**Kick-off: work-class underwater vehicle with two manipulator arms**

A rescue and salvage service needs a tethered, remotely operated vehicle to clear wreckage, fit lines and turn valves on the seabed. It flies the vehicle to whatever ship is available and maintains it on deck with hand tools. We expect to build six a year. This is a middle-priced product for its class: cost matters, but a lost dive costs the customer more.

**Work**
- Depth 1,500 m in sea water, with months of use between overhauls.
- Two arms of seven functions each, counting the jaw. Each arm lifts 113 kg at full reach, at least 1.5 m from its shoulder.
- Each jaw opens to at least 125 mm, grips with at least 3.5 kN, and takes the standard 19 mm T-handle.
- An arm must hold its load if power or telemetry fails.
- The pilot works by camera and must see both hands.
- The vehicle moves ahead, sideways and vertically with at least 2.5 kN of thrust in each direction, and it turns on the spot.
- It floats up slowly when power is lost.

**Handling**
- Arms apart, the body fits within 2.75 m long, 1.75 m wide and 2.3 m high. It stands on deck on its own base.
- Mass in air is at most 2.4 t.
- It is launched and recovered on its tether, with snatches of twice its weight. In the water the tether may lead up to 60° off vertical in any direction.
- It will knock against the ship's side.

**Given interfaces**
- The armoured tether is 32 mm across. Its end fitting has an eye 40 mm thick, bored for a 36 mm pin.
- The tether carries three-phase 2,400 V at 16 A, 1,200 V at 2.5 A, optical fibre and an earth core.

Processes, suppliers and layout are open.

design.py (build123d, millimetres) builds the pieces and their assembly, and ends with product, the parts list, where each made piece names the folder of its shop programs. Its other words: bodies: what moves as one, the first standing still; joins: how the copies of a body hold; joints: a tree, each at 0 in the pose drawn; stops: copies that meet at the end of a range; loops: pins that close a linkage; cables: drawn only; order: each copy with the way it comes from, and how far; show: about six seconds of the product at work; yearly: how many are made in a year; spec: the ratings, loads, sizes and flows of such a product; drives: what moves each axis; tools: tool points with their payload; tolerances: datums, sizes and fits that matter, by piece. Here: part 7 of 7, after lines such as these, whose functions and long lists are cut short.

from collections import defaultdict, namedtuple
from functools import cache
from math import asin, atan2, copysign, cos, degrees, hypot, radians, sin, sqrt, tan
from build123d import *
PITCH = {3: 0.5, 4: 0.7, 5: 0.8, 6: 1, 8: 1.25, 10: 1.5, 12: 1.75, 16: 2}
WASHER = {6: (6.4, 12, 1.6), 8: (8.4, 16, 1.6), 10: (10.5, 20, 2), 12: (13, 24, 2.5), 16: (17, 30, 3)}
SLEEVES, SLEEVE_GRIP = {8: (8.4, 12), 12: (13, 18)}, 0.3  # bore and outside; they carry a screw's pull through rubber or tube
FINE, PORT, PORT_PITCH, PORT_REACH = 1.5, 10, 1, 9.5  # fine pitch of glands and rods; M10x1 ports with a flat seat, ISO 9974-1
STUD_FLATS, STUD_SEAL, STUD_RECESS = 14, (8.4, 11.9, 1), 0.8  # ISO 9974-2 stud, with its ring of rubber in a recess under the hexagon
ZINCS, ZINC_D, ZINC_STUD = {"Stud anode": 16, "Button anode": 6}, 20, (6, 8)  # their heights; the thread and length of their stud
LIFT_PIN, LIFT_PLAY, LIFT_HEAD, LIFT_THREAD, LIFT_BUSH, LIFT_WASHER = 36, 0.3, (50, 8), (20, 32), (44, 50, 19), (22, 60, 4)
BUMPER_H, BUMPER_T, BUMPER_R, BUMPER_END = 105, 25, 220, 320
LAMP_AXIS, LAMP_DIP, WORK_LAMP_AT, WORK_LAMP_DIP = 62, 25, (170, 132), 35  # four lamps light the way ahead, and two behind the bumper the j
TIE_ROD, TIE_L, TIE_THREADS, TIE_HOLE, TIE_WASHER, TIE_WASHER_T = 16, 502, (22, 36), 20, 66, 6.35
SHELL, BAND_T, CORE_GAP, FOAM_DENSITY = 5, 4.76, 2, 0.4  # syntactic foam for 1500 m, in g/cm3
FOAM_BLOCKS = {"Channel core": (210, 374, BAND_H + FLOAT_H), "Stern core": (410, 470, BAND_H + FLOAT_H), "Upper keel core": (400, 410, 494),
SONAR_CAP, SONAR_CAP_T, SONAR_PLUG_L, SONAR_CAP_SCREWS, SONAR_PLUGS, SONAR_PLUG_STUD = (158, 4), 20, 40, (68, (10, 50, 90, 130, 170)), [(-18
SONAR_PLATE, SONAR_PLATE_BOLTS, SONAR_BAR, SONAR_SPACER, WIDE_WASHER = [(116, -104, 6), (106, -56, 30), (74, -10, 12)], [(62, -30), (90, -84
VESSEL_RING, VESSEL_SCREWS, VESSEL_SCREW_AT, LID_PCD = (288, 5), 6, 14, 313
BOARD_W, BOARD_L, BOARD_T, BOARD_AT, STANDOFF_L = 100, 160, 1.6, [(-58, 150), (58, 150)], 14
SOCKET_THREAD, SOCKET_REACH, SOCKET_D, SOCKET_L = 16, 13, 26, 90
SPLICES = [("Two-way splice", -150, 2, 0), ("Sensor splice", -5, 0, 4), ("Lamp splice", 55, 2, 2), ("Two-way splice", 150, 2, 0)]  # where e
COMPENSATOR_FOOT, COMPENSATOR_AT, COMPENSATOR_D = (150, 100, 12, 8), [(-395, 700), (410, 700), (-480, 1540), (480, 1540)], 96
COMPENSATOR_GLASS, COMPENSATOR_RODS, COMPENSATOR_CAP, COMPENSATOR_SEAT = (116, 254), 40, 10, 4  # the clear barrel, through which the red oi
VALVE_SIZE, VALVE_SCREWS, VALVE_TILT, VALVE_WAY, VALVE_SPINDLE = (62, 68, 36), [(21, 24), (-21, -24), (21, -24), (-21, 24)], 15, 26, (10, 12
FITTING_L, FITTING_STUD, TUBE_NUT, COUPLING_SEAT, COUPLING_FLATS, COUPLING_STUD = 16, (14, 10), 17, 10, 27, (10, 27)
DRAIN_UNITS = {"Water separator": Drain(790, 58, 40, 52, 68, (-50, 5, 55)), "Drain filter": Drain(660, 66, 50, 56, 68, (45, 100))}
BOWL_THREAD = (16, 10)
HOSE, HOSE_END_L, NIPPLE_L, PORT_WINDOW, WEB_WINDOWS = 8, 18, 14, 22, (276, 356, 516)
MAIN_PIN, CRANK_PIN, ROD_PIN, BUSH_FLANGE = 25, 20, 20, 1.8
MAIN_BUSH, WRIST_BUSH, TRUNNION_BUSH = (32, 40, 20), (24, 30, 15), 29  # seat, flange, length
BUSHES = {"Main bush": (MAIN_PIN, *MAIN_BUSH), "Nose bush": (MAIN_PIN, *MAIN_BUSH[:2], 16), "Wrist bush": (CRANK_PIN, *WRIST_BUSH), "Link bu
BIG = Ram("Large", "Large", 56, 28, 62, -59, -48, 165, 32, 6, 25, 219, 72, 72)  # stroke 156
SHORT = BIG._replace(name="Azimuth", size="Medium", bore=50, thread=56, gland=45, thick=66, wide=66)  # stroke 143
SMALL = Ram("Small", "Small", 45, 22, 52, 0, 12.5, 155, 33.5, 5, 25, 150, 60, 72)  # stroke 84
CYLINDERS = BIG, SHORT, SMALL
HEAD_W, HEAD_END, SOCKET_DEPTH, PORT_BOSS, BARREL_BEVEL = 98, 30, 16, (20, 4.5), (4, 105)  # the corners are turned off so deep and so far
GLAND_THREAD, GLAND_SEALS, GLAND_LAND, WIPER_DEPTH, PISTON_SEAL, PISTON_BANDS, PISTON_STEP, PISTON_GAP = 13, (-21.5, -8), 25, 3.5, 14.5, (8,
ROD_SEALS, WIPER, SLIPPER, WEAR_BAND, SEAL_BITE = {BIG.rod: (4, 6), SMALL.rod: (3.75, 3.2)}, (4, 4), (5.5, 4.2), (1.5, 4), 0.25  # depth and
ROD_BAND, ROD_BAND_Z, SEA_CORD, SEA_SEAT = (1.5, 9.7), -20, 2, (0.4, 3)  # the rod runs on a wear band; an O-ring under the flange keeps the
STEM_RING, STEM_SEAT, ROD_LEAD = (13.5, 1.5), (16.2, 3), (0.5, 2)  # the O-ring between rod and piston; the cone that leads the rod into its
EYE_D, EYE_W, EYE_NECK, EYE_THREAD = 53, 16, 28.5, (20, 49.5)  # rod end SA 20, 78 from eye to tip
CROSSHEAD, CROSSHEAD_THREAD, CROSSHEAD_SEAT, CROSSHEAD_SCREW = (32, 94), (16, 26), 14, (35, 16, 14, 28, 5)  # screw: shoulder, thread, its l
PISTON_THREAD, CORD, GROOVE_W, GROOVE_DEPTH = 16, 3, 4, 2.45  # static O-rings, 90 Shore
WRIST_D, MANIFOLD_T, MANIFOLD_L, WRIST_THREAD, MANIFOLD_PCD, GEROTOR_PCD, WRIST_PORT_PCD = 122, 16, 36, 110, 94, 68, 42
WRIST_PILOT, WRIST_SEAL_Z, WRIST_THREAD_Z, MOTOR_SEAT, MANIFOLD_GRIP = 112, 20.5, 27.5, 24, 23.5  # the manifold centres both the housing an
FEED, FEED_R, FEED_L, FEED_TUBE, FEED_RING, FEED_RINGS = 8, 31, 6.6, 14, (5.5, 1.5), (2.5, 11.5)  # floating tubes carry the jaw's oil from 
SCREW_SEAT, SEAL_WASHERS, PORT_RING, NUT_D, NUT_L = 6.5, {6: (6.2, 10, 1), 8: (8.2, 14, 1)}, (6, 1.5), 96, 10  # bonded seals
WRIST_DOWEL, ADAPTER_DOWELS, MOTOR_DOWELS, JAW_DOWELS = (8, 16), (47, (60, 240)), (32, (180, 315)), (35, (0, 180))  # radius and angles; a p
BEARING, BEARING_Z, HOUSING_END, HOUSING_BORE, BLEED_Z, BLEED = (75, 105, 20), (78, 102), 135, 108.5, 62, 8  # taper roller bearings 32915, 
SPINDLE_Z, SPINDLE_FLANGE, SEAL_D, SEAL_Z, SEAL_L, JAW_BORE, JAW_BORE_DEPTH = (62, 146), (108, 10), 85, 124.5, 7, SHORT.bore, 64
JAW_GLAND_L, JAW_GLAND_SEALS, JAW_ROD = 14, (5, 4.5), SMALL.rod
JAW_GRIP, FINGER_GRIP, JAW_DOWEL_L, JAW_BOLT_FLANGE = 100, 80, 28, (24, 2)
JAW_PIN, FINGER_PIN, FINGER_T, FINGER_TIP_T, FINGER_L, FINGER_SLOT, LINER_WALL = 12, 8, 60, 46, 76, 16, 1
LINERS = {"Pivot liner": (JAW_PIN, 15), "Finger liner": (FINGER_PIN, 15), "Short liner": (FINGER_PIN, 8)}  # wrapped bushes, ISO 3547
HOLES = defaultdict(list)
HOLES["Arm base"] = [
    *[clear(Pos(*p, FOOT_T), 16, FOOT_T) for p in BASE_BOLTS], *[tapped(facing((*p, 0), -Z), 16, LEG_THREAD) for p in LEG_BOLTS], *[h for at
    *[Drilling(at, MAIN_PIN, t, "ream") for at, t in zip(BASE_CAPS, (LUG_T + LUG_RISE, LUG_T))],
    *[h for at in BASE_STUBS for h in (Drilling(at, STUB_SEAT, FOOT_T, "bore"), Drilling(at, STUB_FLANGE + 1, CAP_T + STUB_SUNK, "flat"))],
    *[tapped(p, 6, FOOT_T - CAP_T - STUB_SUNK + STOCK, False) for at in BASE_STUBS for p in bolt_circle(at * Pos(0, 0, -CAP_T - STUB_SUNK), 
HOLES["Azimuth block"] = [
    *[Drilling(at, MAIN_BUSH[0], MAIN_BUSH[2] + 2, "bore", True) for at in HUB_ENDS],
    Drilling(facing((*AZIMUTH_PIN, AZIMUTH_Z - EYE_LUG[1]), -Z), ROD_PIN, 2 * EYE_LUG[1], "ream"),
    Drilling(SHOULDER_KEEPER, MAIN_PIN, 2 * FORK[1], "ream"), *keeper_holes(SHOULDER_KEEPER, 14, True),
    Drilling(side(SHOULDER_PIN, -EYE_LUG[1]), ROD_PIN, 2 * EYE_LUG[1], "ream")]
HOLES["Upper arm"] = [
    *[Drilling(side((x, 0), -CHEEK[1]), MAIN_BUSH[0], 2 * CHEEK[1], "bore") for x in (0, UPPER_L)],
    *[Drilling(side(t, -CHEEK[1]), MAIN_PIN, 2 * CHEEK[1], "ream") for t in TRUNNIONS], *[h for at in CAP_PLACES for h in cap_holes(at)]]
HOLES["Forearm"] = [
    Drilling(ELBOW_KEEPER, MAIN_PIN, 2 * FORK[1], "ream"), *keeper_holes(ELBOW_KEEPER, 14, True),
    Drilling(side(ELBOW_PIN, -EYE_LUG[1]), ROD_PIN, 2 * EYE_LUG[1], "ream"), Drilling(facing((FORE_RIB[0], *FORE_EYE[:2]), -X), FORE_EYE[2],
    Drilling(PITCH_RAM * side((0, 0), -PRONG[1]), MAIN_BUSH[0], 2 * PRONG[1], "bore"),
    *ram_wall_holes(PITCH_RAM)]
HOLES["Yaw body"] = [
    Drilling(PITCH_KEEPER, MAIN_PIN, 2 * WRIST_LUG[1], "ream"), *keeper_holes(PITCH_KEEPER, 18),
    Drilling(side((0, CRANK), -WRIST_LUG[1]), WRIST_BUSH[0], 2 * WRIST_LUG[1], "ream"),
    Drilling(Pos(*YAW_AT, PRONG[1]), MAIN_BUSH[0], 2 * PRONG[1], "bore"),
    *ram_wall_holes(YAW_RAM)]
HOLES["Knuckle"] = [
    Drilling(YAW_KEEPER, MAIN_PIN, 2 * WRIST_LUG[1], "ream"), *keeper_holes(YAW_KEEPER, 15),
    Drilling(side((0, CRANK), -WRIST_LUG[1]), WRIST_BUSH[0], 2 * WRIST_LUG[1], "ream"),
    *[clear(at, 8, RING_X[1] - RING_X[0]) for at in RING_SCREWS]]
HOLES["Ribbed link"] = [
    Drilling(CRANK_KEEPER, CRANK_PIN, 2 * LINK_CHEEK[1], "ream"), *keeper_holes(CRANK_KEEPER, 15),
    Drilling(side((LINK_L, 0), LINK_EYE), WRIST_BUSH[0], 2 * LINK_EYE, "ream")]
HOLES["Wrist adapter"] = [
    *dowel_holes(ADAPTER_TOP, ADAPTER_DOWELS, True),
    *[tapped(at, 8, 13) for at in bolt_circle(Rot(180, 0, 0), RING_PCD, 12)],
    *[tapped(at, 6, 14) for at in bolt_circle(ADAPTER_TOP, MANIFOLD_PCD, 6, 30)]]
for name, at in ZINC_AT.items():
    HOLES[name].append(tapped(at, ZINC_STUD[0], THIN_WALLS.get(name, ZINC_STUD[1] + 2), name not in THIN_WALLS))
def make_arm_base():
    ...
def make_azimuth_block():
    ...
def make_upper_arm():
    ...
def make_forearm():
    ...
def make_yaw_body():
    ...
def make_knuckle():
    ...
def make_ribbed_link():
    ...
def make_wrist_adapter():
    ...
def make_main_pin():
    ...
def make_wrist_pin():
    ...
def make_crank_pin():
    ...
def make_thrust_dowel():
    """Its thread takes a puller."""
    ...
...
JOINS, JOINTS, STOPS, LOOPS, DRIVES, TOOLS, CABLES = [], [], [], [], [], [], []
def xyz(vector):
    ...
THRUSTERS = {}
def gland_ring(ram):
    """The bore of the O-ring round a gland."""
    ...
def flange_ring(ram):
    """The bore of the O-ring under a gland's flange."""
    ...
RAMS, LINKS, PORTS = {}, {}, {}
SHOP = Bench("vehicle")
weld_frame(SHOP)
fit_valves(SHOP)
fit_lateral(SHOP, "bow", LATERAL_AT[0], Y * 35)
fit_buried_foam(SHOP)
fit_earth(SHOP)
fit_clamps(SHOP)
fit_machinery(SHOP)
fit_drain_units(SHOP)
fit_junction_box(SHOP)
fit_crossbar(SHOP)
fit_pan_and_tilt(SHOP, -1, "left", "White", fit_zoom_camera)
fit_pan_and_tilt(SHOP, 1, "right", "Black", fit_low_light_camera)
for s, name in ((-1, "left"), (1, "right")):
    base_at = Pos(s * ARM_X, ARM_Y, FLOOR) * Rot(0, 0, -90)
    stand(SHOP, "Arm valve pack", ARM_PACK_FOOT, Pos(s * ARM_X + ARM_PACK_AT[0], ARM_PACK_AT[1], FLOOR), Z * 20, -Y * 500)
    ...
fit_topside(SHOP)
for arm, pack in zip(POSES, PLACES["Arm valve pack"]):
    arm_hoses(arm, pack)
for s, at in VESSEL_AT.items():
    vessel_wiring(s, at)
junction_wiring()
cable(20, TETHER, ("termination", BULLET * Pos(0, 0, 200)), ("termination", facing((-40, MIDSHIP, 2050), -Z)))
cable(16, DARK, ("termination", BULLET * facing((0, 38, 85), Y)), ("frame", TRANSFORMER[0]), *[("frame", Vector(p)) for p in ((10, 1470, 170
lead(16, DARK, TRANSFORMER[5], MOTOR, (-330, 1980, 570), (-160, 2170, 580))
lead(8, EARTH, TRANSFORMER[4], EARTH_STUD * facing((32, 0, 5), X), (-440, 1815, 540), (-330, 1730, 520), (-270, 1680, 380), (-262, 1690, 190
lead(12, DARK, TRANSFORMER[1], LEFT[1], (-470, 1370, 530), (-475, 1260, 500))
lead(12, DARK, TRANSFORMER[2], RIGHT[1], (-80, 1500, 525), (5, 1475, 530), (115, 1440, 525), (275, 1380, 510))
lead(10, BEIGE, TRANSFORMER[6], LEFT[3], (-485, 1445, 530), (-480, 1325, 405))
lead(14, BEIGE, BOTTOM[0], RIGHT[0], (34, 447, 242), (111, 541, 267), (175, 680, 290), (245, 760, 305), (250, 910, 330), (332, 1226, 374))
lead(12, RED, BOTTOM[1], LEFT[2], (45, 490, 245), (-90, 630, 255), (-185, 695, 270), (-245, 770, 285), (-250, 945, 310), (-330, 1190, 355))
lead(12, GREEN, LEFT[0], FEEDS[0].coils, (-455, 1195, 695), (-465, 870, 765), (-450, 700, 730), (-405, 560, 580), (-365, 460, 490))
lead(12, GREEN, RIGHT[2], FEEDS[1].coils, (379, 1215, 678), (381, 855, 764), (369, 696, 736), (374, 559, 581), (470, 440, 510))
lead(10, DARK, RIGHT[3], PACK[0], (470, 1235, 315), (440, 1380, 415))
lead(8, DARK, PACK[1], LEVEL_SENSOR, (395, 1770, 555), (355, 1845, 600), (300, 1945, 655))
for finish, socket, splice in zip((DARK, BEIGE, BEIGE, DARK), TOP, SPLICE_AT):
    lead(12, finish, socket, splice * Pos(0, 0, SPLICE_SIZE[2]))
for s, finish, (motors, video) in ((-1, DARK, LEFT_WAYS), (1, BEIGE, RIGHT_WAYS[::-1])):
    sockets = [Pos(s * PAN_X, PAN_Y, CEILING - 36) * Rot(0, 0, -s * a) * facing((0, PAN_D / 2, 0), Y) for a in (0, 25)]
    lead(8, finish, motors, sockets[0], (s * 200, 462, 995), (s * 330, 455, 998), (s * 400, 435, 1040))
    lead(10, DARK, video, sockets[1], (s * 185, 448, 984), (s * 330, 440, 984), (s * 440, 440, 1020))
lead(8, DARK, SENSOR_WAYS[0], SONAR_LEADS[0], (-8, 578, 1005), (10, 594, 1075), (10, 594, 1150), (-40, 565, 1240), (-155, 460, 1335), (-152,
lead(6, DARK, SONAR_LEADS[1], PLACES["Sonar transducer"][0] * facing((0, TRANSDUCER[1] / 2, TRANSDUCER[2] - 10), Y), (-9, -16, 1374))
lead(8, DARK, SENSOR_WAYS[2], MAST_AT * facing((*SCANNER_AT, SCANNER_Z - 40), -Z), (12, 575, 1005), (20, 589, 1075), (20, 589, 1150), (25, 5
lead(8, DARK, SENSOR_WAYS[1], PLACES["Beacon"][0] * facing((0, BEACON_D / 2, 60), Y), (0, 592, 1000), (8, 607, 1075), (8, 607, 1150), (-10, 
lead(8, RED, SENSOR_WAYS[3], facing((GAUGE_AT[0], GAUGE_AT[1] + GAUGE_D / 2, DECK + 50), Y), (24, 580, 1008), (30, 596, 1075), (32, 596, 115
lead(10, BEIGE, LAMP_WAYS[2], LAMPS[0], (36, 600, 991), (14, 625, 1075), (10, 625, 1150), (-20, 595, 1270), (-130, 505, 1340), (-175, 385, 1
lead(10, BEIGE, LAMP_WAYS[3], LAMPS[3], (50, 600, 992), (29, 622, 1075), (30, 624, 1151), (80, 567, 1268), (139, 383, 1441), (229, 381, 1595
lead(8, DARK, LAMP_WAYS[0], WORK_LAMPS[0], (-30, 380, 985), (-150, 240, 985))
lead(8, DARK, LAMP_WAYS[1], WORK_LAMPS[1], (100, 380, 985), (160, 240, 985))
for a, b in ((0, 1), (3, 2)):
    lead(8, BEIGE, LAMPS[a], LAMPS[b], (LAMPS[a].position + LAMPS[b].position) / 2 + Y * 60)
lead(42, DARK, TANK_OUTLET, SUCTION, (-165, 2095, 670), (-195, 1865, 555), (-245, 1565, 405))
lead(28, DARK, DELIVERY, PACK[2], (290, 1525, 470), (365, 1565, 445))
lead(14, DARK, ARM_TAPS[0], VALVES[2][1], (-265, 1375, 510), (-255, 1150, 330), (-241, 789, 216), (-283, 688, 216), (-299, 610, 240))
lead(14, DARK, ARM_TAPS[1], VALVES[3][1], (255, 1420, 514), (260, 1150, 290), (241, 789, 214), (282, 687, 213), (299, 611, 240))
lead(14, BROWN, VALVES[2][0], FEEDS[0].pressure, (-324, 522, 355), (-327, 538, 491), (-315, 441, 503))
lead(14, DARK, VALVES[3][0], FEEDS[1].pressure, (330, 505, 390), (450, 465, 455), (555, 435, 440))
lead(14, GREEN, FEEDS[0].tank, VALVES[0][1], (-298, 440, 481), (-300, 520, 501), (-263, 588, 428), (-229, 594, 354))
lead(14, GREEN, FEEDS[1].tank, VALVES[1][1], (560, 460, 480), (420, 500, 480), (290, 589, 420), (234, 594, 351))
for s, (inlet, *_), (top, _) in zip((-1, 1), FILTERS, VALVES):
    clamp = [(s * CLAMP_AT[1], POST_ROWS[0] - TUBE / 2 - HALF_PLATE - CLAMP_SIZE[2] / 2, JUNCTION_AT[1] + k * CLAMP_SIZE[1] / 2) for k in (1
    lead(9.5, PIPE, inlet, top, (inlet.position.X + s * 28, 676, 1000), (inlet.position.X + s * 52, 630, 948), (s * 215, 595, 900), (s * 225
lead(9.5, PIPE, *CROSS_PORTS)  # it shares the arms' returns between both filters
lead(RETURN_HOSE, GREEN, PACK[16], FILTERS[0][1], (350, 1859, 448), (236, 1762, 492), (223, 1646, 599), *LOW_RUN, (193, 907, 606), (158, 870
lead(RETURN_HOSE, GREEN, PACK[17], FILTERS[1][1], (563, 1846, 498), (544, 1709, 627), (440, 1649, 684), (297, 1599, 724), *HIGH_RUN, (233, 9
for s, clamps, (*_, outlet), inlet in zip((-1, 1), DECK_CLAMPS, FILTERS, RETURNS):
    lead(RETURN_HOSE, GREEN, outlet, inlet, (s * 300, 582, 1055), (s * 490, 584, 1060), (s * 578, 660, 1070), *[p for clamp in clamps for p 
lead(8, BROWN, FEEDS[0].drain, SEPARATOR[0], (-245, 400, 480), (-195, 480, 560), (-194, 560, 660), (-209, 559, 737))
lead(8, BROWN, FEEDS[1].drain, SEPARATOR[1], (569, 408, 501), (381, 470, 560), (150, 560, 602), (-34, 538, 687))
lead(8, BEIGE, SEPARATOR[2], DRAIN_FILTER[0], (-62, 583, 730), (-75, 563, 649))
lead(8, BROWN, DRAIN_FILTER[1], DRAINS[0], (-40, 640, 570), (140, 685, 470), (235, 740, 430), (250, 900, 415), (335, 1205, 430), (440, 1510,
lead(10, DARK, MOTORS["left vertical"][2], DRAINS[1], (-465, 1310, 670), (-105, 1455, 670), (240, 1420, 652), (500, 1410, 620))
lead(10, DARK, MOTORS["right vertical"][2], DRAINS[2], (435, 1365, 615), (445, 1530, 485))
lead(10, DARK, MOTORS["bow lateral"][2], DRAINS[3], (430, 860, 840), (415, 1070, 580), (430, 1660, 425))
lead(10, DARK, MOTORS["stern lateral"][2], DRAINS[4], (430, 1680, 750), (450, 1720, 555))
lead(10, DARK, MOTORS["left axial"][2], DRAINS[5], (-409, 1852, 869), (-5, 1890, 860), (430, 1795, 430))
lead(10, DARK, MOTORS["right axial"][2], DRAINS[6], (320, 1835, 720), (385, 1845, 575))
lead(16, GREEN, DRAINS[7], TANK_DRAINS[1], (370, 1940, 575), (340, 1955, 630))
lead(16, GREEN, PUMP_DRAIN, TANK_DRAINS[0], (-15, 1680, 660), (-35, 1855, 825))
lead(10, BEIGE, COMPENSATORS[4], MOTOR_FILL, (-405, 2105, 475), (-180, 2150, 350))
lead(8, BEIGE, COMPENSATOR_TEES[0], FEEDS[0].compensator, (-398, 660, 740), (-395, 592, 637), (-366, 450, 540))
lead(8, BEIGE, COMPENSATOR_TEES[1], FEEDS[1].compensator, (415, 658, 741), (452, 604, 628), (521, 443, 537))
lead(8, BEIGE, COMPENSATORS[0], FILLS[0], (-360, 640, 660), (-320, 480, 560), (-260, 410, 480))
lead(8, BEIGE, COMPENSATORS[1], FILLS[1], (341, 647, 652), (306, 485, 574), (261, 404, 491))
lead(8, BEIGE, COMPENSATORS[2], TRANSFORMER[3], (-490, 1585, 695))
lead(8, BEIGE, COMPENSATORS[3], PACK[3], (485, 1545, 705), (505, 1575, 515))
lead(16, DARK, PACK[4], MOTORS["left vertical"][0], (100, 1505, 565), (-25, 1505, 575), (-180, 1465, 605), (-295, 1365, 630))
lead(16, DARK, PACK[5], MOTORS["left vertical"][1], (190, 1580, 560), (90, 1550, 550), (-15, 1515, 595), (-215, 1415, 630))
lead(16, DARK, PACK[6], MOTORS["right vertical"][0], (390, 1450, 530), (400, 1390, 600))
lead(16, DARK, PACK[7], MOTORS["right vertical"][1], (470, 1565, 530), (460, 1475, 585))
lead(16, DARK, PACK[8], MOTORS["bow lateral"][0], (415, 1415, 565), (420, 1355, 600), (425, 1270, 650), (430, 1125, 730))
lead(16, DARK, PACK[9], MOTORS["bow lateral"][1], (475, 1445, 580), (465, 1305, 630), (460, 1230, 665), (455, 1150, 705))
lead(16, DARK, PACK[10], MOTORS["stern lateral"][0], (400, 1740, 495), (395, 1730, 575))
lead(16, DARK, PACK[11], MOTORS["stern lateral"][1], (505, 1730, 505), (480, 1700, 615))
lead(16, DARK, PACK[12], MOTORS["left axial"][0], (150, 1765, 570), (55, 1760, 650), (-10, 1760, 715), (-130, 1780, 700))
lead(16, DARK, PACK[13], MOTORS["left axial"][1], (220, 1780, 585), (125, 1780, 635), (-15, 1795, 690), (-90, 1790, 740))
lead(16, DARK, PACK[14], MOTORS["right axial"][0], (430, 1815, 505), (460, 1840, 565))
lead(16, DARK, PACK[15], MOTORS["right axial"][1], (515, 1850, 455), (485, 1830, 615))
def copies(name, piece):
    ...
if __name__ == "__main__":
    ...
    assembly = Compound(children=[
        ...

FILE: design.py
        *copies("Test port", make_test_port()),  # Test port
        *copies("Vessel tube", make_vessel_tube()),  # Vessel tube
        *copies("Vessel strap", make_vessel_strap()),  # Vessel strap
        *copies("Strap liner", make_strap_liner()),  # Strap liner
        *copies("Gyro compass", make_module()),  # Gyro compass
        *copies("Reservoir", make_reservoir()),  # Reservoir
        *copies("Compensator", make_compensator_cage()),  # Compensator
        *copies("Compensator barrel", make_rod(COMPENSATOR_D, *COMPENSATOR_GLASS)),  # Compensator barrel
        *copies("Motor compensator", make_motor_compensator()),  # Motor compensator
        *copies("Filter", make_filter()),  # Filter
        *copies("Anode", make_anode()),  # Anode
        *copies("Stud anode", make_zinc(ZINCS["Stud anode"])),  # Stud anode
        *copies("Button anode", make_zinc(ZINCS["Button anode"])),  # Button anode
        *copies("Bond lug", make_bond_lug()),  # Bond lug
        *copies("Junction box", make_junction_box()),  # Junction box
        *copies("Sealing washer 8", ring(*SEAL_WASHERS[8])),  # Sealing washer 8
        *copies("Hose end", make_hose_end()),  # Hose end
        *copies("Stud seal", ring(*STUD_SEAL)),  # Stud seal
        *copies("Junction gasket", make_junction_gasket()),  # Junction gasket
        *copies("Junction lid", make_junction_lid()),  # Junction lid
        *copies("Pipe clamp", make_pipe_clamp()),  # Pipe clamp
        *copies("Hose clamp", make_hose_clamp()),  # Hose clamp
        *copies("Terminal strip", make_terminal_strip()),  # Terminal strip
        *copies("Lid strip", make_lid_strip()),  # Lid strip
        *copies("Two-way splice", make_splice("Two-way splice")),  # Two-way splice
        *copies("Sensor splice", make_splice("Sensor splice")),  # Sensor splice
        *copies("Lamp splice", make_splice("Lamp splice")),  # Lamp splice
        *copies("Crossbar", make_crossbar()),  # Crossbar
        *copies("Roller end", make_roller_end()),  # Roller end

        *copies("Roller", make_roller()),  # Roller
        *copies("White pan base", make_pan_base()),  # White pan base
        *copies("White pan housing", make_pan_housing("left")),  # White pan housing
        *copies("Tilt output", make_tilt_output()),  # Tilt output
        *copies("Camera cradle", make_camera_cradle()),  # Camera cradle
        *copies("Small camera", make_small_camera()),  # Small camera
        *copies("Black pan base", make_pan_base()),  # Black pan base
        *copies("Black pan housing", make_pan_housing("right")),  # Black pan housing
        *copies("Camera", make_camera()),  # Camera
        *copies("Camera port", make_camera_port()),  # Camera port
        *copies("Camera plate", make_camera_plate()),  # Camera plate
        *copies("Camera clamp", make_camera_clamp()),  # Camera clamp
        *copies("Camera roof", make_camera_roof()),  # Camera roof
        *copies("Arm valve pack", make_arm_valve_pack()),  # Arm valve pack
        *copies("Azimuth block", make_azimuth_block()),  # Azimuth block
        *copies("Main bush", make_bush(*BUSHES["Main bush"])),  # Main bush
        *copies("Large piston", make_large_piston()),  # Large piston
        *copies("Large piston seal", make_piston_seal(BIG)),  # Large piston seal
        *copies("Large wear band", make_wear_band(BIG)),  # Large wear band
        *copies("Large gland seal", make_o_ring(gland_ring(BIG), CORD)),  # Large gland seal
        *copies("Large rod seal", make_rod_seal(BIG)),  # Large rod seal
        *copies("Large wiper", make_wiper(BIG)),  # Large wiper
        *copies("Stroke sleeve", make_stroke_sleeve()),  # Stroke sleeve
        *copies("Large rod", make_large_rod()),  # Large rod
        *copies("Large gland", make_large_gland()),  # Large gland
        *copies("Large barrel", make_large_barrel()),  # Large barrel
        *copies("Trunnion bush", make_trunnion_bush()),  # Trunnion bush
        *copies("Rod end", make_rod_end()),  # Rod end
        *copies("Rod pin", make_rod_pin()),  # Rod pin
        *copies("Pin cap", make_pin_cap()),  # Pin cap
        *copies("Azimuth gland", make_azimuth_gland()),  # Azimuth gland
        *copies("Azimuth barrel", make_azimuth_barrel()),  # Azimuth barrel
        *copies("Medium piston", make_medium_piston()),  # Medium piston
        *copies("Medium piston seal", make_piston_seal(SHORT)),  # Medium piston seal
        *copies("Medium wear band", make_wear_band(SHORT)),  # Medium wear band
        *copies("Medium gland seal", make_o_ring(gland_ring(SHORT), CORD)),  # Medium gland seal
        *copies("Stem seal", make_o_ring(*STEM_RING)),  # Stem seal
        *copies("Large flange seal", make_o_ring(flange_ring(BIG), SEA_CORD)),  # Large flange seal
        *copies("Medium flange seal", make_o_ring(flange_ring(SHORT), SEA_CORD)),  # Medium flange seal
        *copies("Small flange seal", make_o_ring(flange_ring(SMALL), SEA_CORD)),  # Small flange seal
        *copies("Large rod band", make_rod_band(BIG)),  # Large rod band
        *copies("Small rod band", make_rod_band(SMALL)),  # Small rod band
        *copies("Arm base", make_arm_base()),  # Arm base
        *copies("Trunnion stub", make_trunnion_stub()),  # Trunnion stub
        *copies("Trunnion cap", make_trunnion_cap()),  # Trunnion cap
        *copies("Azimuth cap", make_azimuth_cap()),  # Azimuth cap
        *copies("Upper arm", make_upper_arm()),  # Upper arm
        *copies("Forearm", make_forearm()),  # Forearm
        *copies("Wrist bush", make_bush(*BUSHES["Wrist bush"])),  # Wrist bush
        *copies("Nose bush", make_bush(*BUSHES["Nose bush"])),  # Nose bush
        *copies("Link bush", make_bush(*BUSHES["Link bush"])),  # Link bush
        *copies("Small piston", make_small_piston()),  # Small piston
        *copies("Small piston seal", make_piston_seal(SMALL)),  # Small piston seal
        *copies("Small wear band", make_wear_band(SMALL)),  # Small wear band
        *copies("Small gland seal", make_o_ring(gland_ring(SMALL), CORD)),  # Small gland seal
        *copies("Small rod seal", make_rod_seal(SMALL)),  # Small rod seal
        *copies("Small wiper", make_wiper(SMALL)),  # Small wiper
        *copies("Small rod", make_small_rod()),  # Small rod
        *copies("Small gland", make_small_gland()),  # Small gland
        *copies("Small barrel", make_small_barrel()),  # Small barrel
        *copies("Thrust dowel", make_thrust_dowel()),  # Thrust dowel
        *copies("Crosshead", make_crosshead()),  # Crosshead
        *copies("Main pin", make_main_pin()),  # Main pin
        *copies("Keeper", make_keeper()),  # Keeper
        *copies("Main keeper", make_main_keeper()),  # Main keeper
        *copies("Yaw body", make_yaw_body()),  # Yaw body
        *copies("Knuckle", make_knuckle()),  # Knuckle
        *copies("Wrist adapter", make_wrist_adapter()),  # Wrist adapter
        *copies("Wrist manifold", make_wrist_manifold()),  # Wrist manifold
        *copies("Port seal", make_o_ring(*PORT_RING)),  # Port seal
        *copies("Gerotor case", make_gerotor_case()),  # Gerotor case
        *copies("Gerotor shaft", make_gerotor_shaft()),  # Gerotor shaft
        *copies("Sealing washer 6", ring(*SEAL_WASHERS[6])),  # Sealing washer 6
        *copies("Wrist seal", make_o_ring(WRIST_PILOT - 5, CORD)),  # Wrist seal
        *copies("Wrist housing", make_wrist_housing()),  # Wrist housing
        *copies("Bearing spacer", make_bearing_spacer()),  # Bearing spacer
        *copies("Bearing outer ring", make_bearing_outer_ring()),  # Bearing outer ring
        *copies("Bearing inner ring", make_bearing_inner_ring()),  # Bearing inner ring
        *copies("Shaft seal", make_shaft_seal()),  # Shaft seal
        *copies("Retaining ring", make_retaining_ring()),  # Retaining ring
        *copies("Bleed plug", make_set_screw(BLEED, BLEED)),  # Bleed plug
        *copies("Feed tube", make_feed_tube()),  # Feed tube
        *copies("Feed seal", make_o_ring(*FEED_RING)),  # Feed seal
        *copies("Wrist spindle", make_wrist_spindle()),  # Wrist spindle
        *copies("Clamp nut", make_clamp_nut()),  # Clamp nut
        *copies("Jaw body", make_jaw_body()),  # Jaw body
        *copies("Jaw rod", make_jaw_rod()),  # Jaw rod
        *copies("Jaw gland", make_jaw_gland()),  # Jaw gland
        *copies("Outer jaw link", make_outer_jaw_link()),  # Outer jaw link
        *copies("Jaw shoe", make_jaw_shoe()),  # Jaw shoe
        *copies("Pivot liner", make_liner(*LINERS["Pivot liner"])),  # Pivot liner
        *copies("Finger liner", make_liner(*LINERS["Finger liner"])),  # Finger liner
        *copies("Short liner", make_liner(*LINERS["Short liner"])),  # Short liner
        *copies("Jaw pivot screw", make_jaw_pivot_screw()),  # Jaw pivot screw
        *copies("Inner jaw link", make_inner_jaw_link()),  # Inner jaw link
        *copies("Jaw dowel", make_rod(FINGER_PIN, 0, JAW_DOWEL_L)),  # Jaw dowel
        *copies("Finger dowel", make_rod(FINGER_PIN, 0, FINGER_T)),  # Finger dowel
        *copies("Wrist dowel", make_rod(WRIST_DOWEL[0], 0, WRIST_DOWEL[1])),  # Wrist dowel
        *copies("Finger", make_finger()),  # Finger
        *copies("Jaw plate", make_jaw_plate()),  # Jaw plate
        *copies("Jaw spacer", make_jaw_spacer()),  # Jaw spacer
        *copies("Finger screw", make_shoulder_screw(FINGER_PIN, FINGER_GRIP, 6, 11, 13, 5.5)),  # Finger screw
        *copies("Wrist pin", make_wrist_pin()),  # Wrist pin
        *copies("Ribbed link", make_ribbed_link()),  # Ribbed link
        *copies("Crank spacer", make_crank_spacer()),  # Crank spacer
        *copies("Crank pin", make_crank_pin()),  # Crank pin
        *copies("Crosshead screw", make_shoulder_screw(CRANK_PIN, *CROSSHEAD_SCREW)),  # Crosshead screw
        *copies("Mast foot", make_mast_foot()),  # Mast foot
        *copies("Mast side", make_mast_side()),  # Mast side
        *copies("Mast tie", make_mast_tie()),  # Mast tie
        *copies("Mast rail", make_mast_rail()),  # Mast rail
        *copies("Mast brace", make_mast_brace()),  # Mast brace
        *copies("Mast shelf", make_mast_shelf()),  # Mast shelf
        *copies("Mast strut", make_mast_strut()),  # Mast strut
        *copies("Beacon", make_beacon()),  # Beacon
        *copies("Sonar head", make_sonar_head()),  # Sonar head
        *copies("Sonar cap", make_sonar_cap()),  # Sonar cap
        *copies("Sonar plug", make_sonar_plug()),  # Sonar plug
        *copies("Sonar plate", make_sonar_plate()),  # Sonar plate
        *copies("Sonar bar", make_sonar_bar()),  # Sonar bar
        *copies("Sonar spacer", ring(*SONAR_SPACER, SONAR_SPACER_L)),  # Sonar spacer
        *copies("Sonar transducer", make_sonar_transducer()),  # Sonar transducer
        *copies("Wide washer", ring(*WIDE_WASHER)),  # Wide washer
        *copies("Scanner post", make_scanner_post()),  # Scanner post
        *copies("Scanner seat", make_scanner_seat()),  # Scanner seat
        *copies("Strut tie", make_strut_tie()),  # Strut tie
        *copies("Tag line", make_tag_line()),  # Tag line
        *copies("Scanning sonar", make_scanning_sonar()),  # Scanning sonar
        *copies("Depth gauge", make_depth_gauge()),  # Depth gauge
        *copies("Tether termination", make_tether_termination()),  # Tether termination
        *copies("Middle core", make_middle_core()),  # Middle core
        *copies("Middle float", make_middle_float()),  # Middle float
        *copies("Tie rod", make_tie_rod()),  # Tie rod
        *copies("Float washer", make_float_washer()),  # Float washer
        *copies("Channel core", foam_block("Channel core")),  # Channel core
        *copies("Stern core", foam_block("Stern core")),  # Stern core
        *copies("Corner core", make_corner_core()),  # Corner core
        *copies("Left corner float", make_left_corner_float()),  # Left corner float
        *copies("Right corner float", make_right_corner_float()),  # Right corner float
        *copies("Bumper", make_bumper()),  # Bumper
        *copies("Bumper sleeve", ring(*SLEEVES[8], BUMPER_T)),  # Bumper sleeve
        *copies("Fender", make_fender()),  # Fender
        *copies("Guard tube", make_guard_tube()),  # Guard tube
        *copies("Tube sleeve", make_tube_sleeve()),  # Tube sleeve
        *copies("Lamp bar", make_lamp_bar()),  # Lamp bar
        *copies("Lamp", make_lamp(-LAMP_DIP)),  # Lamp
        *copies("Work lamp", make_lamp(-WORK_LAMP_DIP)),  # Work lamp
        *copies("Bolt M10x110", make_bolt(10, 110)),  # Bolt M10x110
        *copies("Bolt M12x100", make_bolt(12, 100)),  # Bolt M12x100
        *copies("Bolt M16x40", make_bolt(16, 40)),  # Bolt M16x40
        *copies("Bolt M16x50", make_bolt(16, 50)),  # Bolt M16x50
        *copies("Button screw M6x16", make_button_screw(6, 16)),  # Button screw M6x16
        *copies("Button screw M8x35", make_button_screw(8, 35)),  # Button screw M8x35
        *copies("Cap screw M3x8", make_cap_screw(3, 8)),  # Cap screw M3x8
        *copies("Cap screw M4x12", make_cap_screw(4, 12)),  # Cap screw M4x12
        *copies("Cap screw M6x12", make_cap_screw(6, 12)),  # Cap screw M6x12
        *copies("Cap screw M6x16", make_cap_screw(6, 16)),  # Cap screw M6x16
        *copies("Cap screw M6x20", make_cap_screw(6, 20)),  # Cap screw M6x20
        *copies("Cap screw M6x30", make_cap_screw(6, 30)),  # Cap screw M6x30
        *copies("Cap screw M6x35", make_cap_screw(6, 35)),  # Cap screw M6x35
        *copies("Cap screw M6x40", make_cap_screw(6, 40)),  # Cap screw M6x40
        *copies("Cap screw M6x45", make_cap_screw(6, 45)),  # Cap screw M6x45
        *copies("Cap screw M6x50", make_cap_screw(6, 50)),  # Cap screw M6x50
        *copies("Cap screw M6x70", make_cap_screw(6, 70)),  # Cap screw M6x70
        *copies("Cap screw M8x20", make_cap_screw(8, 20)),  # Cap screw M8x20
        *copies("Cap screw M8x25", make_cap_screw(8, 25)),  # Cap screw M8x25
        *copies("Cap screw M8x30", make_cap_screw(8, 30)),  # Cap screw M8x30
        *copies("Cap screw M8x35", make_cap_screw(8, 35)),  # Cap screw M8x35
        *copies("Cap screw M8x40", make_cap_screw(8, 40)),  # Cap screw M8x40
        *copies("Cap screw M8x80", make_cap_screw(8, 80)),  # Cap screw M8x80
        *copies("Cap screw M10x30", make_cap_screw(10, 30)),  # Cap screw M10x30
        *copies("Cap screw M10x35", make_cap_screw(10, 35)),  # Cap screw M10x35
        *copies("Cap screw M12x35", make_cap_screw(12, 35)),  # Cap screw M12x35
        *copies("Lock nut M6", make_lock_nut(6)),  # Lock nut M6
        *copies("Lock nut M10", make_lock_nut(10)),  # Lock nut M10
        *copies("Lock nut M16", make_lock_nut(16)),  # Lock nut M16
        *copies("Lock nut M20x1.5", make_lock_nut(20)),  # Lock nut M20x1.5
        *copies("Set screw M8x20", make_set_screw(8, 20)),  # Set screw M8x20
        *copies("Sunk screw M6x16", make_sunk_screw(6, 16)),  # Sunk screw M6x16
        *copies("Sunk screw M8x20", make_sunk_screw(8, 20)),  # Sunk screw M8x20
        *copies("Sunk screw M8x25", make_sunk_screw(8, 25)),  # Sunk screw M8x25
        *copies("Washer M6", ring(*WASHER[6])),  # Washer M6
        *copies("Washer M8", ring(*WASHER[8])),  # Washer M8
        *copies("Washer M10", ring(*WASHER[10])),  # Washer M10
        *copies("Washer M12", ring(*WASHER[12])),  # Washer M12
        *copies("Washer M16", ring(*WASHER[16])),  # Washer M16
    ])

AL, AL_SHEET, AL_CAST, STEEL, BRONZE = "aluminium 6061-T6", "aluminium 5052-H32", "aluminium A356", "stainless steel 316", "phosphor bronze"  # the castings come from the foundry in temper T6
STRONG = "stainless steel 17-4PH"  # bar, plate and pins are bought in condition H1150, which bears sea water, and are cut as sold
BLACK, CAST_GREY, ANODISED, BRIGHT, YELLOW, ORANGE = "#17181a paint", "#a3a4a2 paint", "#8f9294 aluminium", "stainless steel", "#edc92c paint", "#e9a23b plastic"
MADE = [
    (AL, BLACK, ["Bottom beam", "Bottom rail", "Bottom tie", "Top rail", "Top tie", "Upright", "Floor plate", "Deck plate", "Keel plate", "Saddle", "Junction bar", "Bumper backing", "Guard bracket", "Guard gusset", "Lift lug", "Lift web", "Lift beam", "Earth boss",
                 "Guard tube", "Lamp bar", "Mast foot", "Mast side", "Mast strut", "Mast tie", "Mast rail", "Mast brace", "Mast shelf", "Camera cradle", "Crossbar stay", "Roller",
                 "Left bottom rail", "Bow beam", "Corner plate", "Bow post", "Valve stand", "Bar pad", "Separator bracket", "Strut tie", "Sonar bar", "Scanner post", "Scanner seat", "Camera plate", "Camera clamp", "Camera roof"]),
    (AL_SHEET, BLACK, ["Corner band", "Side band"]),
    (AL, "#3d434b paint", ["Junction box", "Junction lid", "Sonar plate"]), (AL, "#8fb0b6 paint", ["Crossbar"]), (AL, "aluminium", ["Roller end", "Tube sleeve"]), (AL_SHEET, "aluminium", ["Tray", "Lid strip"]),
    (AL, YELLOW, ["Vessel tube", "Vessel dome", "Vessel lid"]),
    ("rubber EPDM", "#303236 rubber", ["Bumper", "Fender", "Strap liner"]), ("rubber NBR", "black rubber", ["Junction gasket"]), ("HDPE", "black plastic", ["Skid"]), ("acetal (POM)", "black plastic", ["Crank spacer", "Jaw spacer", "Tray guide"]),
    ("HDPE", ORANGE, ["Right corner float", "Left corner float", "Middle float"]),
    (AL_CAST, CAST_GREY, ["Arm base", "Azimuth block", "Upper arm", "Forearm", "Yaw body", "Knuckle", "Ribbed link", "Wrist adapter"]),
    (AL, ANODISED, ["Large barrel", "Azimuth barrel", "Small barrel", "Large gland", "Azimuth gland", "Small gland", "Wrist manifold", "Wrist housing"]),
    (BRONZE, "bronze", ["Jaw gland", "Jaw shoe", "Stroke sleeve"]),
    (STRONG, BRIGHT, ["Main pin", "Wrist pin", "Lift pin", "Crank pin", "Rod pin", "Thrust dowel", "Trunnion cap", "Trunnion stub", "Large rod", "Small rod", "Crosshead", "Wrist spindle", "Jaw rod", "Jaw body", "Outer jaw link", "Inner jaw link", "Jaw plate", "Finger",
                      "Large piston", "Medium piston", "Small piston", "Keeper", "Main keeper", "Azimuth cap", "Lift toggle", "Toggle pin"]),
    (STEEL, BRIGHT, ["Pin cap", "Bearing spacer", "Clamp nut", "Feed tube", "Tie rod", "Vessel strap", "Float washer", "Long valve tube", "Short valve tube"]),
    ("FR4", "green", ["Valve driver board"])]
# Screws of 316 are A4-80. Those without a lock nut, and the threads of pistons, rod ends, glands and clamp nuts, go in with thread locker.
STANDARDS = {"Cap screw": "ISO4762", "Button screw": "ISO7380", "Sunk screw": "ISO10642", "Bolt": "ISO4017", "Set screw": "ISO4026", "Lock nut": "ISO10511", "Washer": "ISO7089"}


def threads_of(holes):
    return [{"male": False, "d": h.d, "pitch": h.pitch, "from": xyz(h.at.position), "to": xyz((h.at * Pos(0, 0, -h.depth)).position)} for h in holes]


def bought(what, finish, grams, material=AL, holes=(), male=None):
    """male: diameter, pitch and the two ends along z of an outside thread."""
    threads = threads_of(holes)
    threads += [{"male": True, "d": male[0], "pitch": male[1], "from": [0, 0, male[2]], "to": [0, 0, male[3]]}] if male else []
    return {"bought": what, "finish": finish, "material": material, "grams": grams, **({"threads": threads} if threads else {})}


def o_ring(bore, cord=CORD):
    return {"bought": f"ORING {bore}x{cord}", "material": "rubber NBR", "finish": "black rubber"}


def planned(d, pitch, z0, z1, male=True):
    return [{"male": male, "d": d, "pitch": pitch, "from": [0, 0, z0], "to": [0, 0, z1]}]

THREADS = {
    **{ram.name + " barrel": planned(ram.thread, FINE, ram.nose - SEA_SEAT[1], ram.nose - GLAND_THREAD, False) for ram in CYLINDERS}, **{ram.name + " gland": planned(ram.thread, FINE, -GLAND_THREAD, -3) for ram in CYLINDERS},
    **{ram.size + " piston": planned(PISTON_THREAD, FINE, 0, ram.piston - STEM_SEAT[1], False) for ram in CYLINDERS}, "Large rod": planned(PISTON_THREAD, FINE, 1, BIG.piston - 3),
    "Small rod": planned(PISTON_THREAD, FINE, 1, SMALL.piston - 3) + planned(CROSSHEAD_THREAD[0], FINE, SMALL.length + CROSSHEAD_THREAD[1], SMALL.length + 3),
    "Tie rod": planned(TIE_ROD, PITCH[TIE_ROD], -TIE_L, TIE_THREADS[0] - TIE_L) + planned(TIE_ROD, PITCH[TIE_ROD], 0, -TIE_THREADS[1]), "Deck plate": threads_of(h for h in HOLES["Deck plate"] if h.d == TIE_ROD),
    **{name: planned(LIFT_THREAD[0], FINE, -grip - LIFT_THREAD[1], -grip - 3) for name, grip in GRIPS.items()}, "Crosshead": planned(CROSSHEAD_THREAD[0], FINE, -CROSSHEAD[0] / 2, CROSSHEAD[0] / 2, False),
    "Wrist manifold": planned(WRIST_THREAD, FINE, MANIFOLD_L, WRIST_THREAD_Z), "Wrist housing": planned(WRIST_THREAD, FINE, WRIST_THREAD_Z, MANIFOLD_L + 1, False),
    "Wrist spindle": planned(BEARING[0], FINE, SPINDLE_Z[0], BEARING_Z[0] - 2.5), "Clamp nut": planned(BEARING[0], FINE, 0, -NUT_L, False),
    "Jaw rod": planned(PISTON_THREAD, FINE, JAW_PISTON_Z + 1, JAW_PISTON_Z + BIG.piston - 3)}
THRUSTER_UNIT, GEROTOR_UNIT, BEARING_UNIT = "ducted hydraulic thruster 300 mm, piston motor 19 cm3 207 bar, 1.6 kN", "frameless gerotor hydraulic motor 70 cm3 207 bar, for building in, with two-way rotary union", "taper roller bearing 32915 75x105x20"
HOSE_END_UNIT = "swivel hose end for 8 mm hose, stud ISO 9974-2 M10x1 with its seal, 345 bar"
COMPOSITE = "self-lubricating bush of wound glass fibre with a PTFE lining, for sea water, 140 MPa running"
BAND_MATERIAL = {BIG: "PTFE", SHORT: "PTFE", SMALL: "phenolic laminate"}  # the small barrels don't swing, so their bands, of resin-bonded fabric, bear the link's side thrust
FOAM = "buoyancy block of hollow microspheres in epoxy, rated 1500 m"
VALVE_UNIT, COMPENSATOR_UNIT = "block needle valve 3/8 inch 345 bar, with a side port", "spring compensator 0.86 L, 0.35 to 0.7 bar"
SEPARATOR_UNIT, DRAIN_FILTER_UNIT = "water separator for oil with a sight bowl, 4 L/min 10 bar", "spin-on case drain filter 25 micron, 4 L/min 10 bar, with head and bypass"
SONAR_UNIT, CAMERA_UNIT = "forward search sonar 24 V 25 W, 600 m", "subsea low-light camera 24 V 12 W"
PAN_UNIT = "subsea pan and tilt unit 24 V 40 W, stepper motors with strain wave gears, 30 N m, 300 degrees of pan, wired through for a camera"
PIECES = {
    **{name: {"folder": name.lower().replace(" ", "_"), "material": material, "finish": finish} for material, finish, names in MADE for name in names},
    **{name: {"bought": f"{STANDARDS[kind]} M{size}", "material": STEEL, "finish": BRIGHT} for name in PLACES for kind, _, size in [name.rpartition(" M")] if kind in STANDARDS},
    **{name: bought(FOAM, BLACK, round(foam_core(name == "Corner core").volume * FOAM_DENSITY / 1000), "epoxy") for name in ("Corner core", "Middle core")},
    **{name: bought(FOAM, BLACK, round(foam_block(name).volume * FOAM_DENSITY / 1000), "epoxy", INSERTS.get(name, []) + CLAMP_INSERTS.get(name, [])) for name in FOAM_BLOCKS},
    "Power unit": bought("subsea hydraulic power unit: oil-filled motor 2400 V 45 kW with thermistor, piston pump 207 bar 115 L/min", "#2b2d30 paint", 250000),
    "Reservoir": bought("compensated hydraulic reservoir 13.5 L with level sensor", "#d8d8d0 plastic", 32000),
    "Transformer": bought("oil-filled subsea transformer 1200 V to 120 V 3 kVA with fuses, tether junction and fibre splice", "#55595e paint", 70000),
    "Thruster valve pack": bought("subsea servo valve pack, six stations with their drivers, a bus terminator and a drain gallery, 24 V 15 W", ANODISED, 48000),
    "Arm valve pack": bought("subsea solenoid valve pack, seven functions and isolation, 24 V 12 W a coil, pilot checks, port reliefs and a separate drain", "#8d9396 paint", 9000),
    "Filter": bought("spin-on return filter 10 micron, 80 L/min 12 bar, with head and bypass", "white paint", 2800),
    "Compensator": bought(COMPENSATOR_UNIT, "aluminium", 2200), "Compensator barrel": bought(COMPENSATOR_UNIT, "#8e1f22 plastic", 1000, "acrylic"),
    "Motor compensator": bought("spring compensator 2.7 L, 0.35 to 0.7 bar", "#9c2f2a plastic", 6500),
    "Needle valve": bought(VALVE_UNIT, BLACK, 460, holes=[VALVE_PORT, VALVE_BONNET]), "Valve handle": bought(VALVE_UNIT, BRIGHT, 20, STEEL, male=(VALVE_SPINDLE[0], PORT_PITCH, 0, -VALVE_SPINDLE[1])),
    "Tube fitting": bought("twin-ferrule tube fitting 3/8 inch, stud M14x1.5, 345 bar", BRIGHT, 28, STEEL, male=(FITTING_STUD[0], FINE, 0, -FITTING_STUD[1])),
    "Quick coupling": bought("flat-face quick coupling ISO 16028 size 6.3 on a stud M10, with a twin-ferrule side port 3/8 inch, 315 bar", BRIGHT, 330, STEEL, male=(COUPLING_STUD[0], PITCH[10], 0, -COUPLING_STUD[1])),
    "Water separator": bought(SEPARATOR_UNIT, ANODISED, 260, holes=[bowl_seat(DRAIN_UNITS["Water separator"])]), "Separator bowl": bought(SEPARATOR_UNIT, "#d98f35 plastic", 140, "PPSU", male=(BOWL_THREAD[0], FINE, 0, -BOWL_THREAD[1])),
    "Drain filter": bought(DRAIN_FILTER_UNIT, ANODISED, 380, holes=[bowl_seat(DRAIN_UNITS["Drain filter"])]), "Drain filter can": bought(DRAIN_FILTER_UNIT, "white paint", 220, male=(BOWL_THREAD[0], FINE, 0, -BOWL_THREAD[1])),
    "Anode": bought("zinc hull anode with strap", "zinc", 2400, "zinc"),
    "Pipe clamp": bought("pipe clamp DIN 3015 heavy series", "black plastic", 130, "PP"),
    "Thruster": bought(THRUSTER_UNIT, BLACK, 15000), "Propeller": bought(THRUSTER_UNIT, BRIGHT, 3400, STEEL),
    "White pan base": bought(PAN_UNIT, "white paint", 2000), "White pan housing": bought(PAN_UNIT, "white paint", 7000),
    "Black pan base": bought(PAN_UNIT, BLACK, 2000), "Black pan housing": bought(PAN_UNIT, BLACK, 7000), "Tilt output": bought(PAN_UNIT, BLACK, 600, holes=OUTPUT_HOLES),
    "Camera": bought(CAMERA_UNIT, BLACK, 3550), "Camera port": bought(CAMERA_UNIT, "clear", 50, "glass"), "Small camera": bought("subsea zoom camera 24 V 8 W", BLACK, 1700, holes=CAMERA_HOLES),
    "Lamp": bought("subsea halogen lamp 120 V 250 W on a bracket", BLACK, 900), "Work lamp": bought("subsea halogen flood lamp 120 V 250 W on a bracket", BLACK, 900),
    "Beacon": bought("acoustic tracking beacon 24 V 10 W", "#d5d8da paint", 11000),
    "Sonar head": bought(SONAR_UNIT, "#c9c2b2 aluminium", 8000, holes=SONAR_HOLES + SONAR_RIM_HOLES), "Sonar cap": bought(SONAR_UNIT, "#6c6a72 paint", 1000, holes=SONAR_CAP_HOLES),
    "Sonar plug": bought("subsea bulkhead connector M12x1.5 with keyed plug, 300 V 5 A", BRIGHT, 80, STEEL, male=(SONAR_PLUG_STUD[0], FINE, 0, -SONAR_PLUG_STUD[1])),
    "Sonar transducer": bought("potted transducer for the search sonar, on a flange", "#2c3038 plastic", 260, "epoxy"),
    "Sonar spacer": bought("spacer sleeve 8.4x20x45", BLACK, 31), "Wide washer": bought("large washer ISO 7093 M8", BRIGHT, 6, STEEL),
    "Tag line": bought("braided polyester cord 10 mm, for a tag line", "#e0301e fabric", 50, "fabric"),
    "Scanning sonar": bought("scanning sonar 24 V 15 W", "#2c3038 paint", 4200, holes=SCANNER_HOLES),
    "Depth gauge": bought("depth gauge 24 V 1 W with bleed valve", "#34343a paint", 1600),
    "Tether termination": bought("potted tether termination for 32 mm armoured umbilical, 100 kN", BRIGHT, 8000, STEEL),
    "DC converter": bought("DC supply 120 V to 24 V 480 W with fuse", "aluminium", 1500, holes=MODULE_HOLES), "Multiplexer": bought("fibre telemetry and video multiplexer 24 V 10 W with lamp dimmers and a terminated RS-485 port", "aluminium", 900, holes=MODULE_HOLES),
    "Gyro compass": bought("gyro compass 24 V 8 W", BLACK, 1400, holes=MODULE_HOLES),
    "Test port": bought("capped test elbow with taper thread M10x1 and thread sealant, 400 bar", BRIGHT, 60, STEEL, male=(PORT, PORT_PITCH, 0, -PORT_REACH)),
    "Bulkhead socket": bought("subsea bulkhead connector M16x1.5 with keyed plug, 300 V 20 A, with signal and fibre contacts", BRIGHT, 210, STEEL, male=(SOCKET_THREAD, FINE, 0, -SOCKET_REACH)),
    "Gerotor case": bought(GEROTOR_UNIT, "steel", 1200, "steel C45", GEROTOR_HOLES), "Gerotor shaft": bought(GEROTOR_UNIT, "steel", 160, "steel C45"),
    "Bearing inner ring": bought(BEARING_UNIT, "steel", 170, "bearing steel 100Cr6"), "Bearing outer ring": bought(BEARING_UNIT, "steel", 190, "bearing steel 100Cr6"),
    "Shaft seal": bought("radial shaft seal 85x105x7, pressure type for 5 bar, with dust lip", "black rubber", 35, "rubber NBR"),
    "Retaining ring": {**bought("stainless snap ring for a bore of 105", BRIGHT, 12, "stainless spring steel 301"), "flexible": True},
    "Bleed plug": bought("taper pipe plug DIN 906 M8x1, with thread sealant", BRIGHT, 2, STEEL, male=(BLEED, PORT_PITCH, 0, -BLEED)),
    **{name: bought(f"wrapped bronze bush with PTFE lining ISO 3547 {pin}x{pin + 2 * LINER_WALL}x{length}", "bronze", round(0.025 * (pin + 1) * length, 1), BRONZE) for name, (pin, length) in LINERS.items()},
    **{ram.size + " piston seal": bought(f"piston seal ISO 7425-1 for a bore of {ram.bore}: PTFE ring on a rubber energiser, 400 bar", "black rubber", 5, "rubber NBR") for ram in CYLINDERS},
    **{ram.size + " wear band": {**bought(f"split wear band ISO 10766 for a bore of {ram.bore}", "brown plastic", 2, BAND_MATERIAL[ram]), "flexible": True} for ram in CYLINDERS},
    **{ram.size + " rod seal": bought(f"U-cup rod seal {ram.rod}x{ram.rod + 2 * ROD_SEALS[ram.rod][0]}, polyurethane, 400 bar", "blue plastic", 2, "TPU") for ram in (BIG, SMALL)},
    **{ram.size + " wiper": bought(f"wiper ISO 6195 for a rod of {ram.rod}, polyurethane", "blue plastic", 2, "TPU") for ram in (BIG, SMALL)},
    **{ram.size + " rod band": {**bought(f"split wear band ISO 10766 for a rod of {ram.rod}", "brown plastic", 4, BAND_MATERIAL[ram]), "flexible": True} for ram in (BIG, SMALL)},
    **{f"Sealing washer {d}": bought(f"bonded seal M{d}, {outside}x{thick}, stainless with an NBR lip", BRIGHT, round(0.005 * (outside ** 2 - d ** 2) * thick, 1), STEEL) for d, (_, outside, thick) in SEAL_WASHERS.items()},
    **{name: bought(f"flanged {COMPOSITE}, {pin}x{seat}x{length}", "brown plastic", round(make_bush(pin, seat, flange, length).volume * 0.0019, 1), "epoxy") for name, (pin, seat, flange, length) in BUSHES.items()},
    "Trunnion bush": bought(f"plain {COMPOSITE}, {MAIN_PIN}x{TRUNNION_BUSH}x{SOCKET_DEPTH}", "brown plastic", 5, "epoxy"),
    **{name: bought(f"zinc anode {ZINC_D}x{height} on an M6 stud", "zinc", round(2.2 * height), "zinc", male=(ZINC_STUD[0], PITCH[6], 0, -ZINC_STUD[1])) for name, height in ZINCS.items()},
    "Bond lug": bought("stainless crimp ring terminal, 4 mm2, M6, with glued sleeve", BRIGHT, 3, STEEL), "Hose clamp": bought("clamp DIN 3015 for 22 mm hose, with cover plate", "black plastic", 60, "PP"),
    "Terminal strip": bought("terminal strip, 21 ways on two tiers with bridges, 300 V 24 A", "grey plastic", 170, "PA6"),
    **{name: bought(f"moulded subsea cable splice, one lead to {fore} ahead and {aft} aft, 300 V 20 A", "black plastic", 140, "epoxy") for name, _, fore, aft in SPLICES},
    "Bumper sleeve": bought("spacer sleeve 8.4x12x25", BRIGHT, 11, STEEL),
    "Earth lug": bought("tinned crimp ring terminal for the earth lead, 16 mm2, M8, with glued sleeve", "tin", 12, "copper"),
    "Bimetal washer": bought("copper-clad aluminium washer M8", "aluminium", 1), "Earth potting": bought("potting resin for subsea splices", "black plastic", 35, "epoxy"),
    "Lift washer": bought("large washer ISO 7093 M20", BRIGHT, 78, STEEL),
    "Hose end": bought(HOSE_END_UNIT, BRIGHT, 18, STEEL, male=(PORT, PORT_PITCH, -STUD_SEAL[2], -PORT_REACH)), "Stud seal": bought(HOSE_END_UNIT, "black rubber", 0.1, "rubber NBR"),
    "Rod end": bought("stainless rod end SA 20, M20x1.5, 75 kN static", BRIGHT, 260, STEEL, male=(EYE_THREAD[0], FINE, -EYE_NECK, -EYE_NECK - EYE_THREAD[1])),
    "Crosshead screw": bought("low-head shoulder screw 20x35 M16x1.5", BRIGHT, 110, STEEL, male=(CROSSHEAD_SCREW[1], FINE, -CROSSHEAD_SCREW[0], -CROSSHEAD_SCREW[0] - CROSSHEAD_SCREW[2])),
    "Jaw pivot screw": bought("shoulder screw with hexagon flange head 12x100 M10", BRIGHT, 118, STEEL, male=(10, PITCH[10], -JAW_GRIP, -JAW_GRIP - 16)),
    "Finger screw": bought("shoulder screw ISO 7379 8x80 M6", BRIGHT, 39, STRONG, male=(6, PITCH[6], -FINGER_GRIP, -FINGER_GRIP - 11)),
    "Jaw dowel": {"bought": f"ISO2338 {FINGER_PIN}x{JAW_DOWEL_L}", "material": STRONG}, "Finger dowel": {"bought": f"ISO2338 {FINGER_PIN}x{FINGER_T}", "material": STRONG},
    "Wrist dowel": {"bought": "ISO2338 {}x{}".format(*WRIST_DOWEL), "material": STEEL}, "Standoff": {"bought": f"STANDOFF M3x{STANDOFF_L}"},
    "Vessel seal": o_ring(*VESSEL_RING), "Wrist seal": o_ring(WRIST_PILOT - 5), "Stem seal": o_ring(*STEM_RING), "Feed seal": o_ring(*FEED_RING),
    **{ram.size + " gland seal": o_ring(gland_ring(ram)) for ram in CYLINDERS}, **{ram.size + " flange seal": o_ring(flange_ring(ram), SEA_CORD) for ram in CYLINDERS},
    "Port seal": o_ring(*PORT_RING)}
for name, threads in THREADS.items():
    PIECES[name]["threads"] = threads


def both(**angles):
    """The same move of each arm, with azimuth and yaw mirrored."""
    return {f"{arm} {axis}": angle * (s if axis in ("azimuth", "yaw") else 1) for s, arm in ((-1, "left"), (1, "right")) for axis, angle in angles.items()}

product = {
    "name": "Work-class ROV with two hydraulic arms",
    "yearly": 6,
    "pieces": PIECES,
    "bodies": dict(BODIES),
    "joins": JOINS,
    "joints": JOINTS,
    "stops": STOPS,
    "loops": LOOPS,
    "drives": DRIVES,
    "tools": TOOLS,
    "cables": CABLES,
    "order": SHOP.steps,
    "tolerances": {"together": [["Forearm", "Small barrel"], ["Yaw body", "Small barrel"], ["Jaw body", "Jaw plate"]]},  # a reamer is run through both pieces before the pins go in
    "show": [
        {"move": {**both(pitch=-60, shoulder=-8, elbow=12), "left tilt": 20, "right tilt": 20}, "seconds": 1.4},
        {"move": {**both(shoulder=-44, elbow=60, pitch=-45, yaw=20, jaw=int(JAW_STROKE)), "left azimuth": 20, "right azimuth": -18, "left pan": -25, "right pan": 15}, "seconds": 1.8},
        {"move": both(jaw=0), "seconds": 1.2},
        {"move": {**both(shoulder=-26, roll=180), **{name + " propeller": 360 for name in THRUSTERS}}, "seconds": 1.6}],
    "spec": {
        "grams": 2060000,
        "loads": [*[{"in": f"Vessel tube-{k}", "bar": 152} for k in (1, 2)], {"in": "Junction box-1", "bar": 0.7}],
        "flows": [{"of": "oil", "bar": 207, "in": xyz((at * Pos(0, 0, HOSE_END_L - 2)).position), "out": xyz((at * Pos(0, 0, 2 - MOTOR_SEAT)).position), "bore": 4} for at in PORTS["left wrist"][:2]]
        + [{"of": "oil", "bar": 1, "in": xyz((at * BLEED_PORT * Pos(0, 0, -14)).position), "out": xyz((PORTS["left wrist"][4] * Pos(0, 0, HOSE_END_L - 2)).position), "bore": 1} for at in PLACES["Wrist housing"][:1]]
        + [{"of": "oil", "bar": 207, "in": xyz((at * FEEDS_AT[1] * Pos(0, 0, -12)).position), "out": xyz((at * SPINDLE_TOP * Pos(0, 18, -JAW_GLAND_L - 10)).position), "bore": 2} for at in PLACES["Wrist spindle"][:1]]},
}
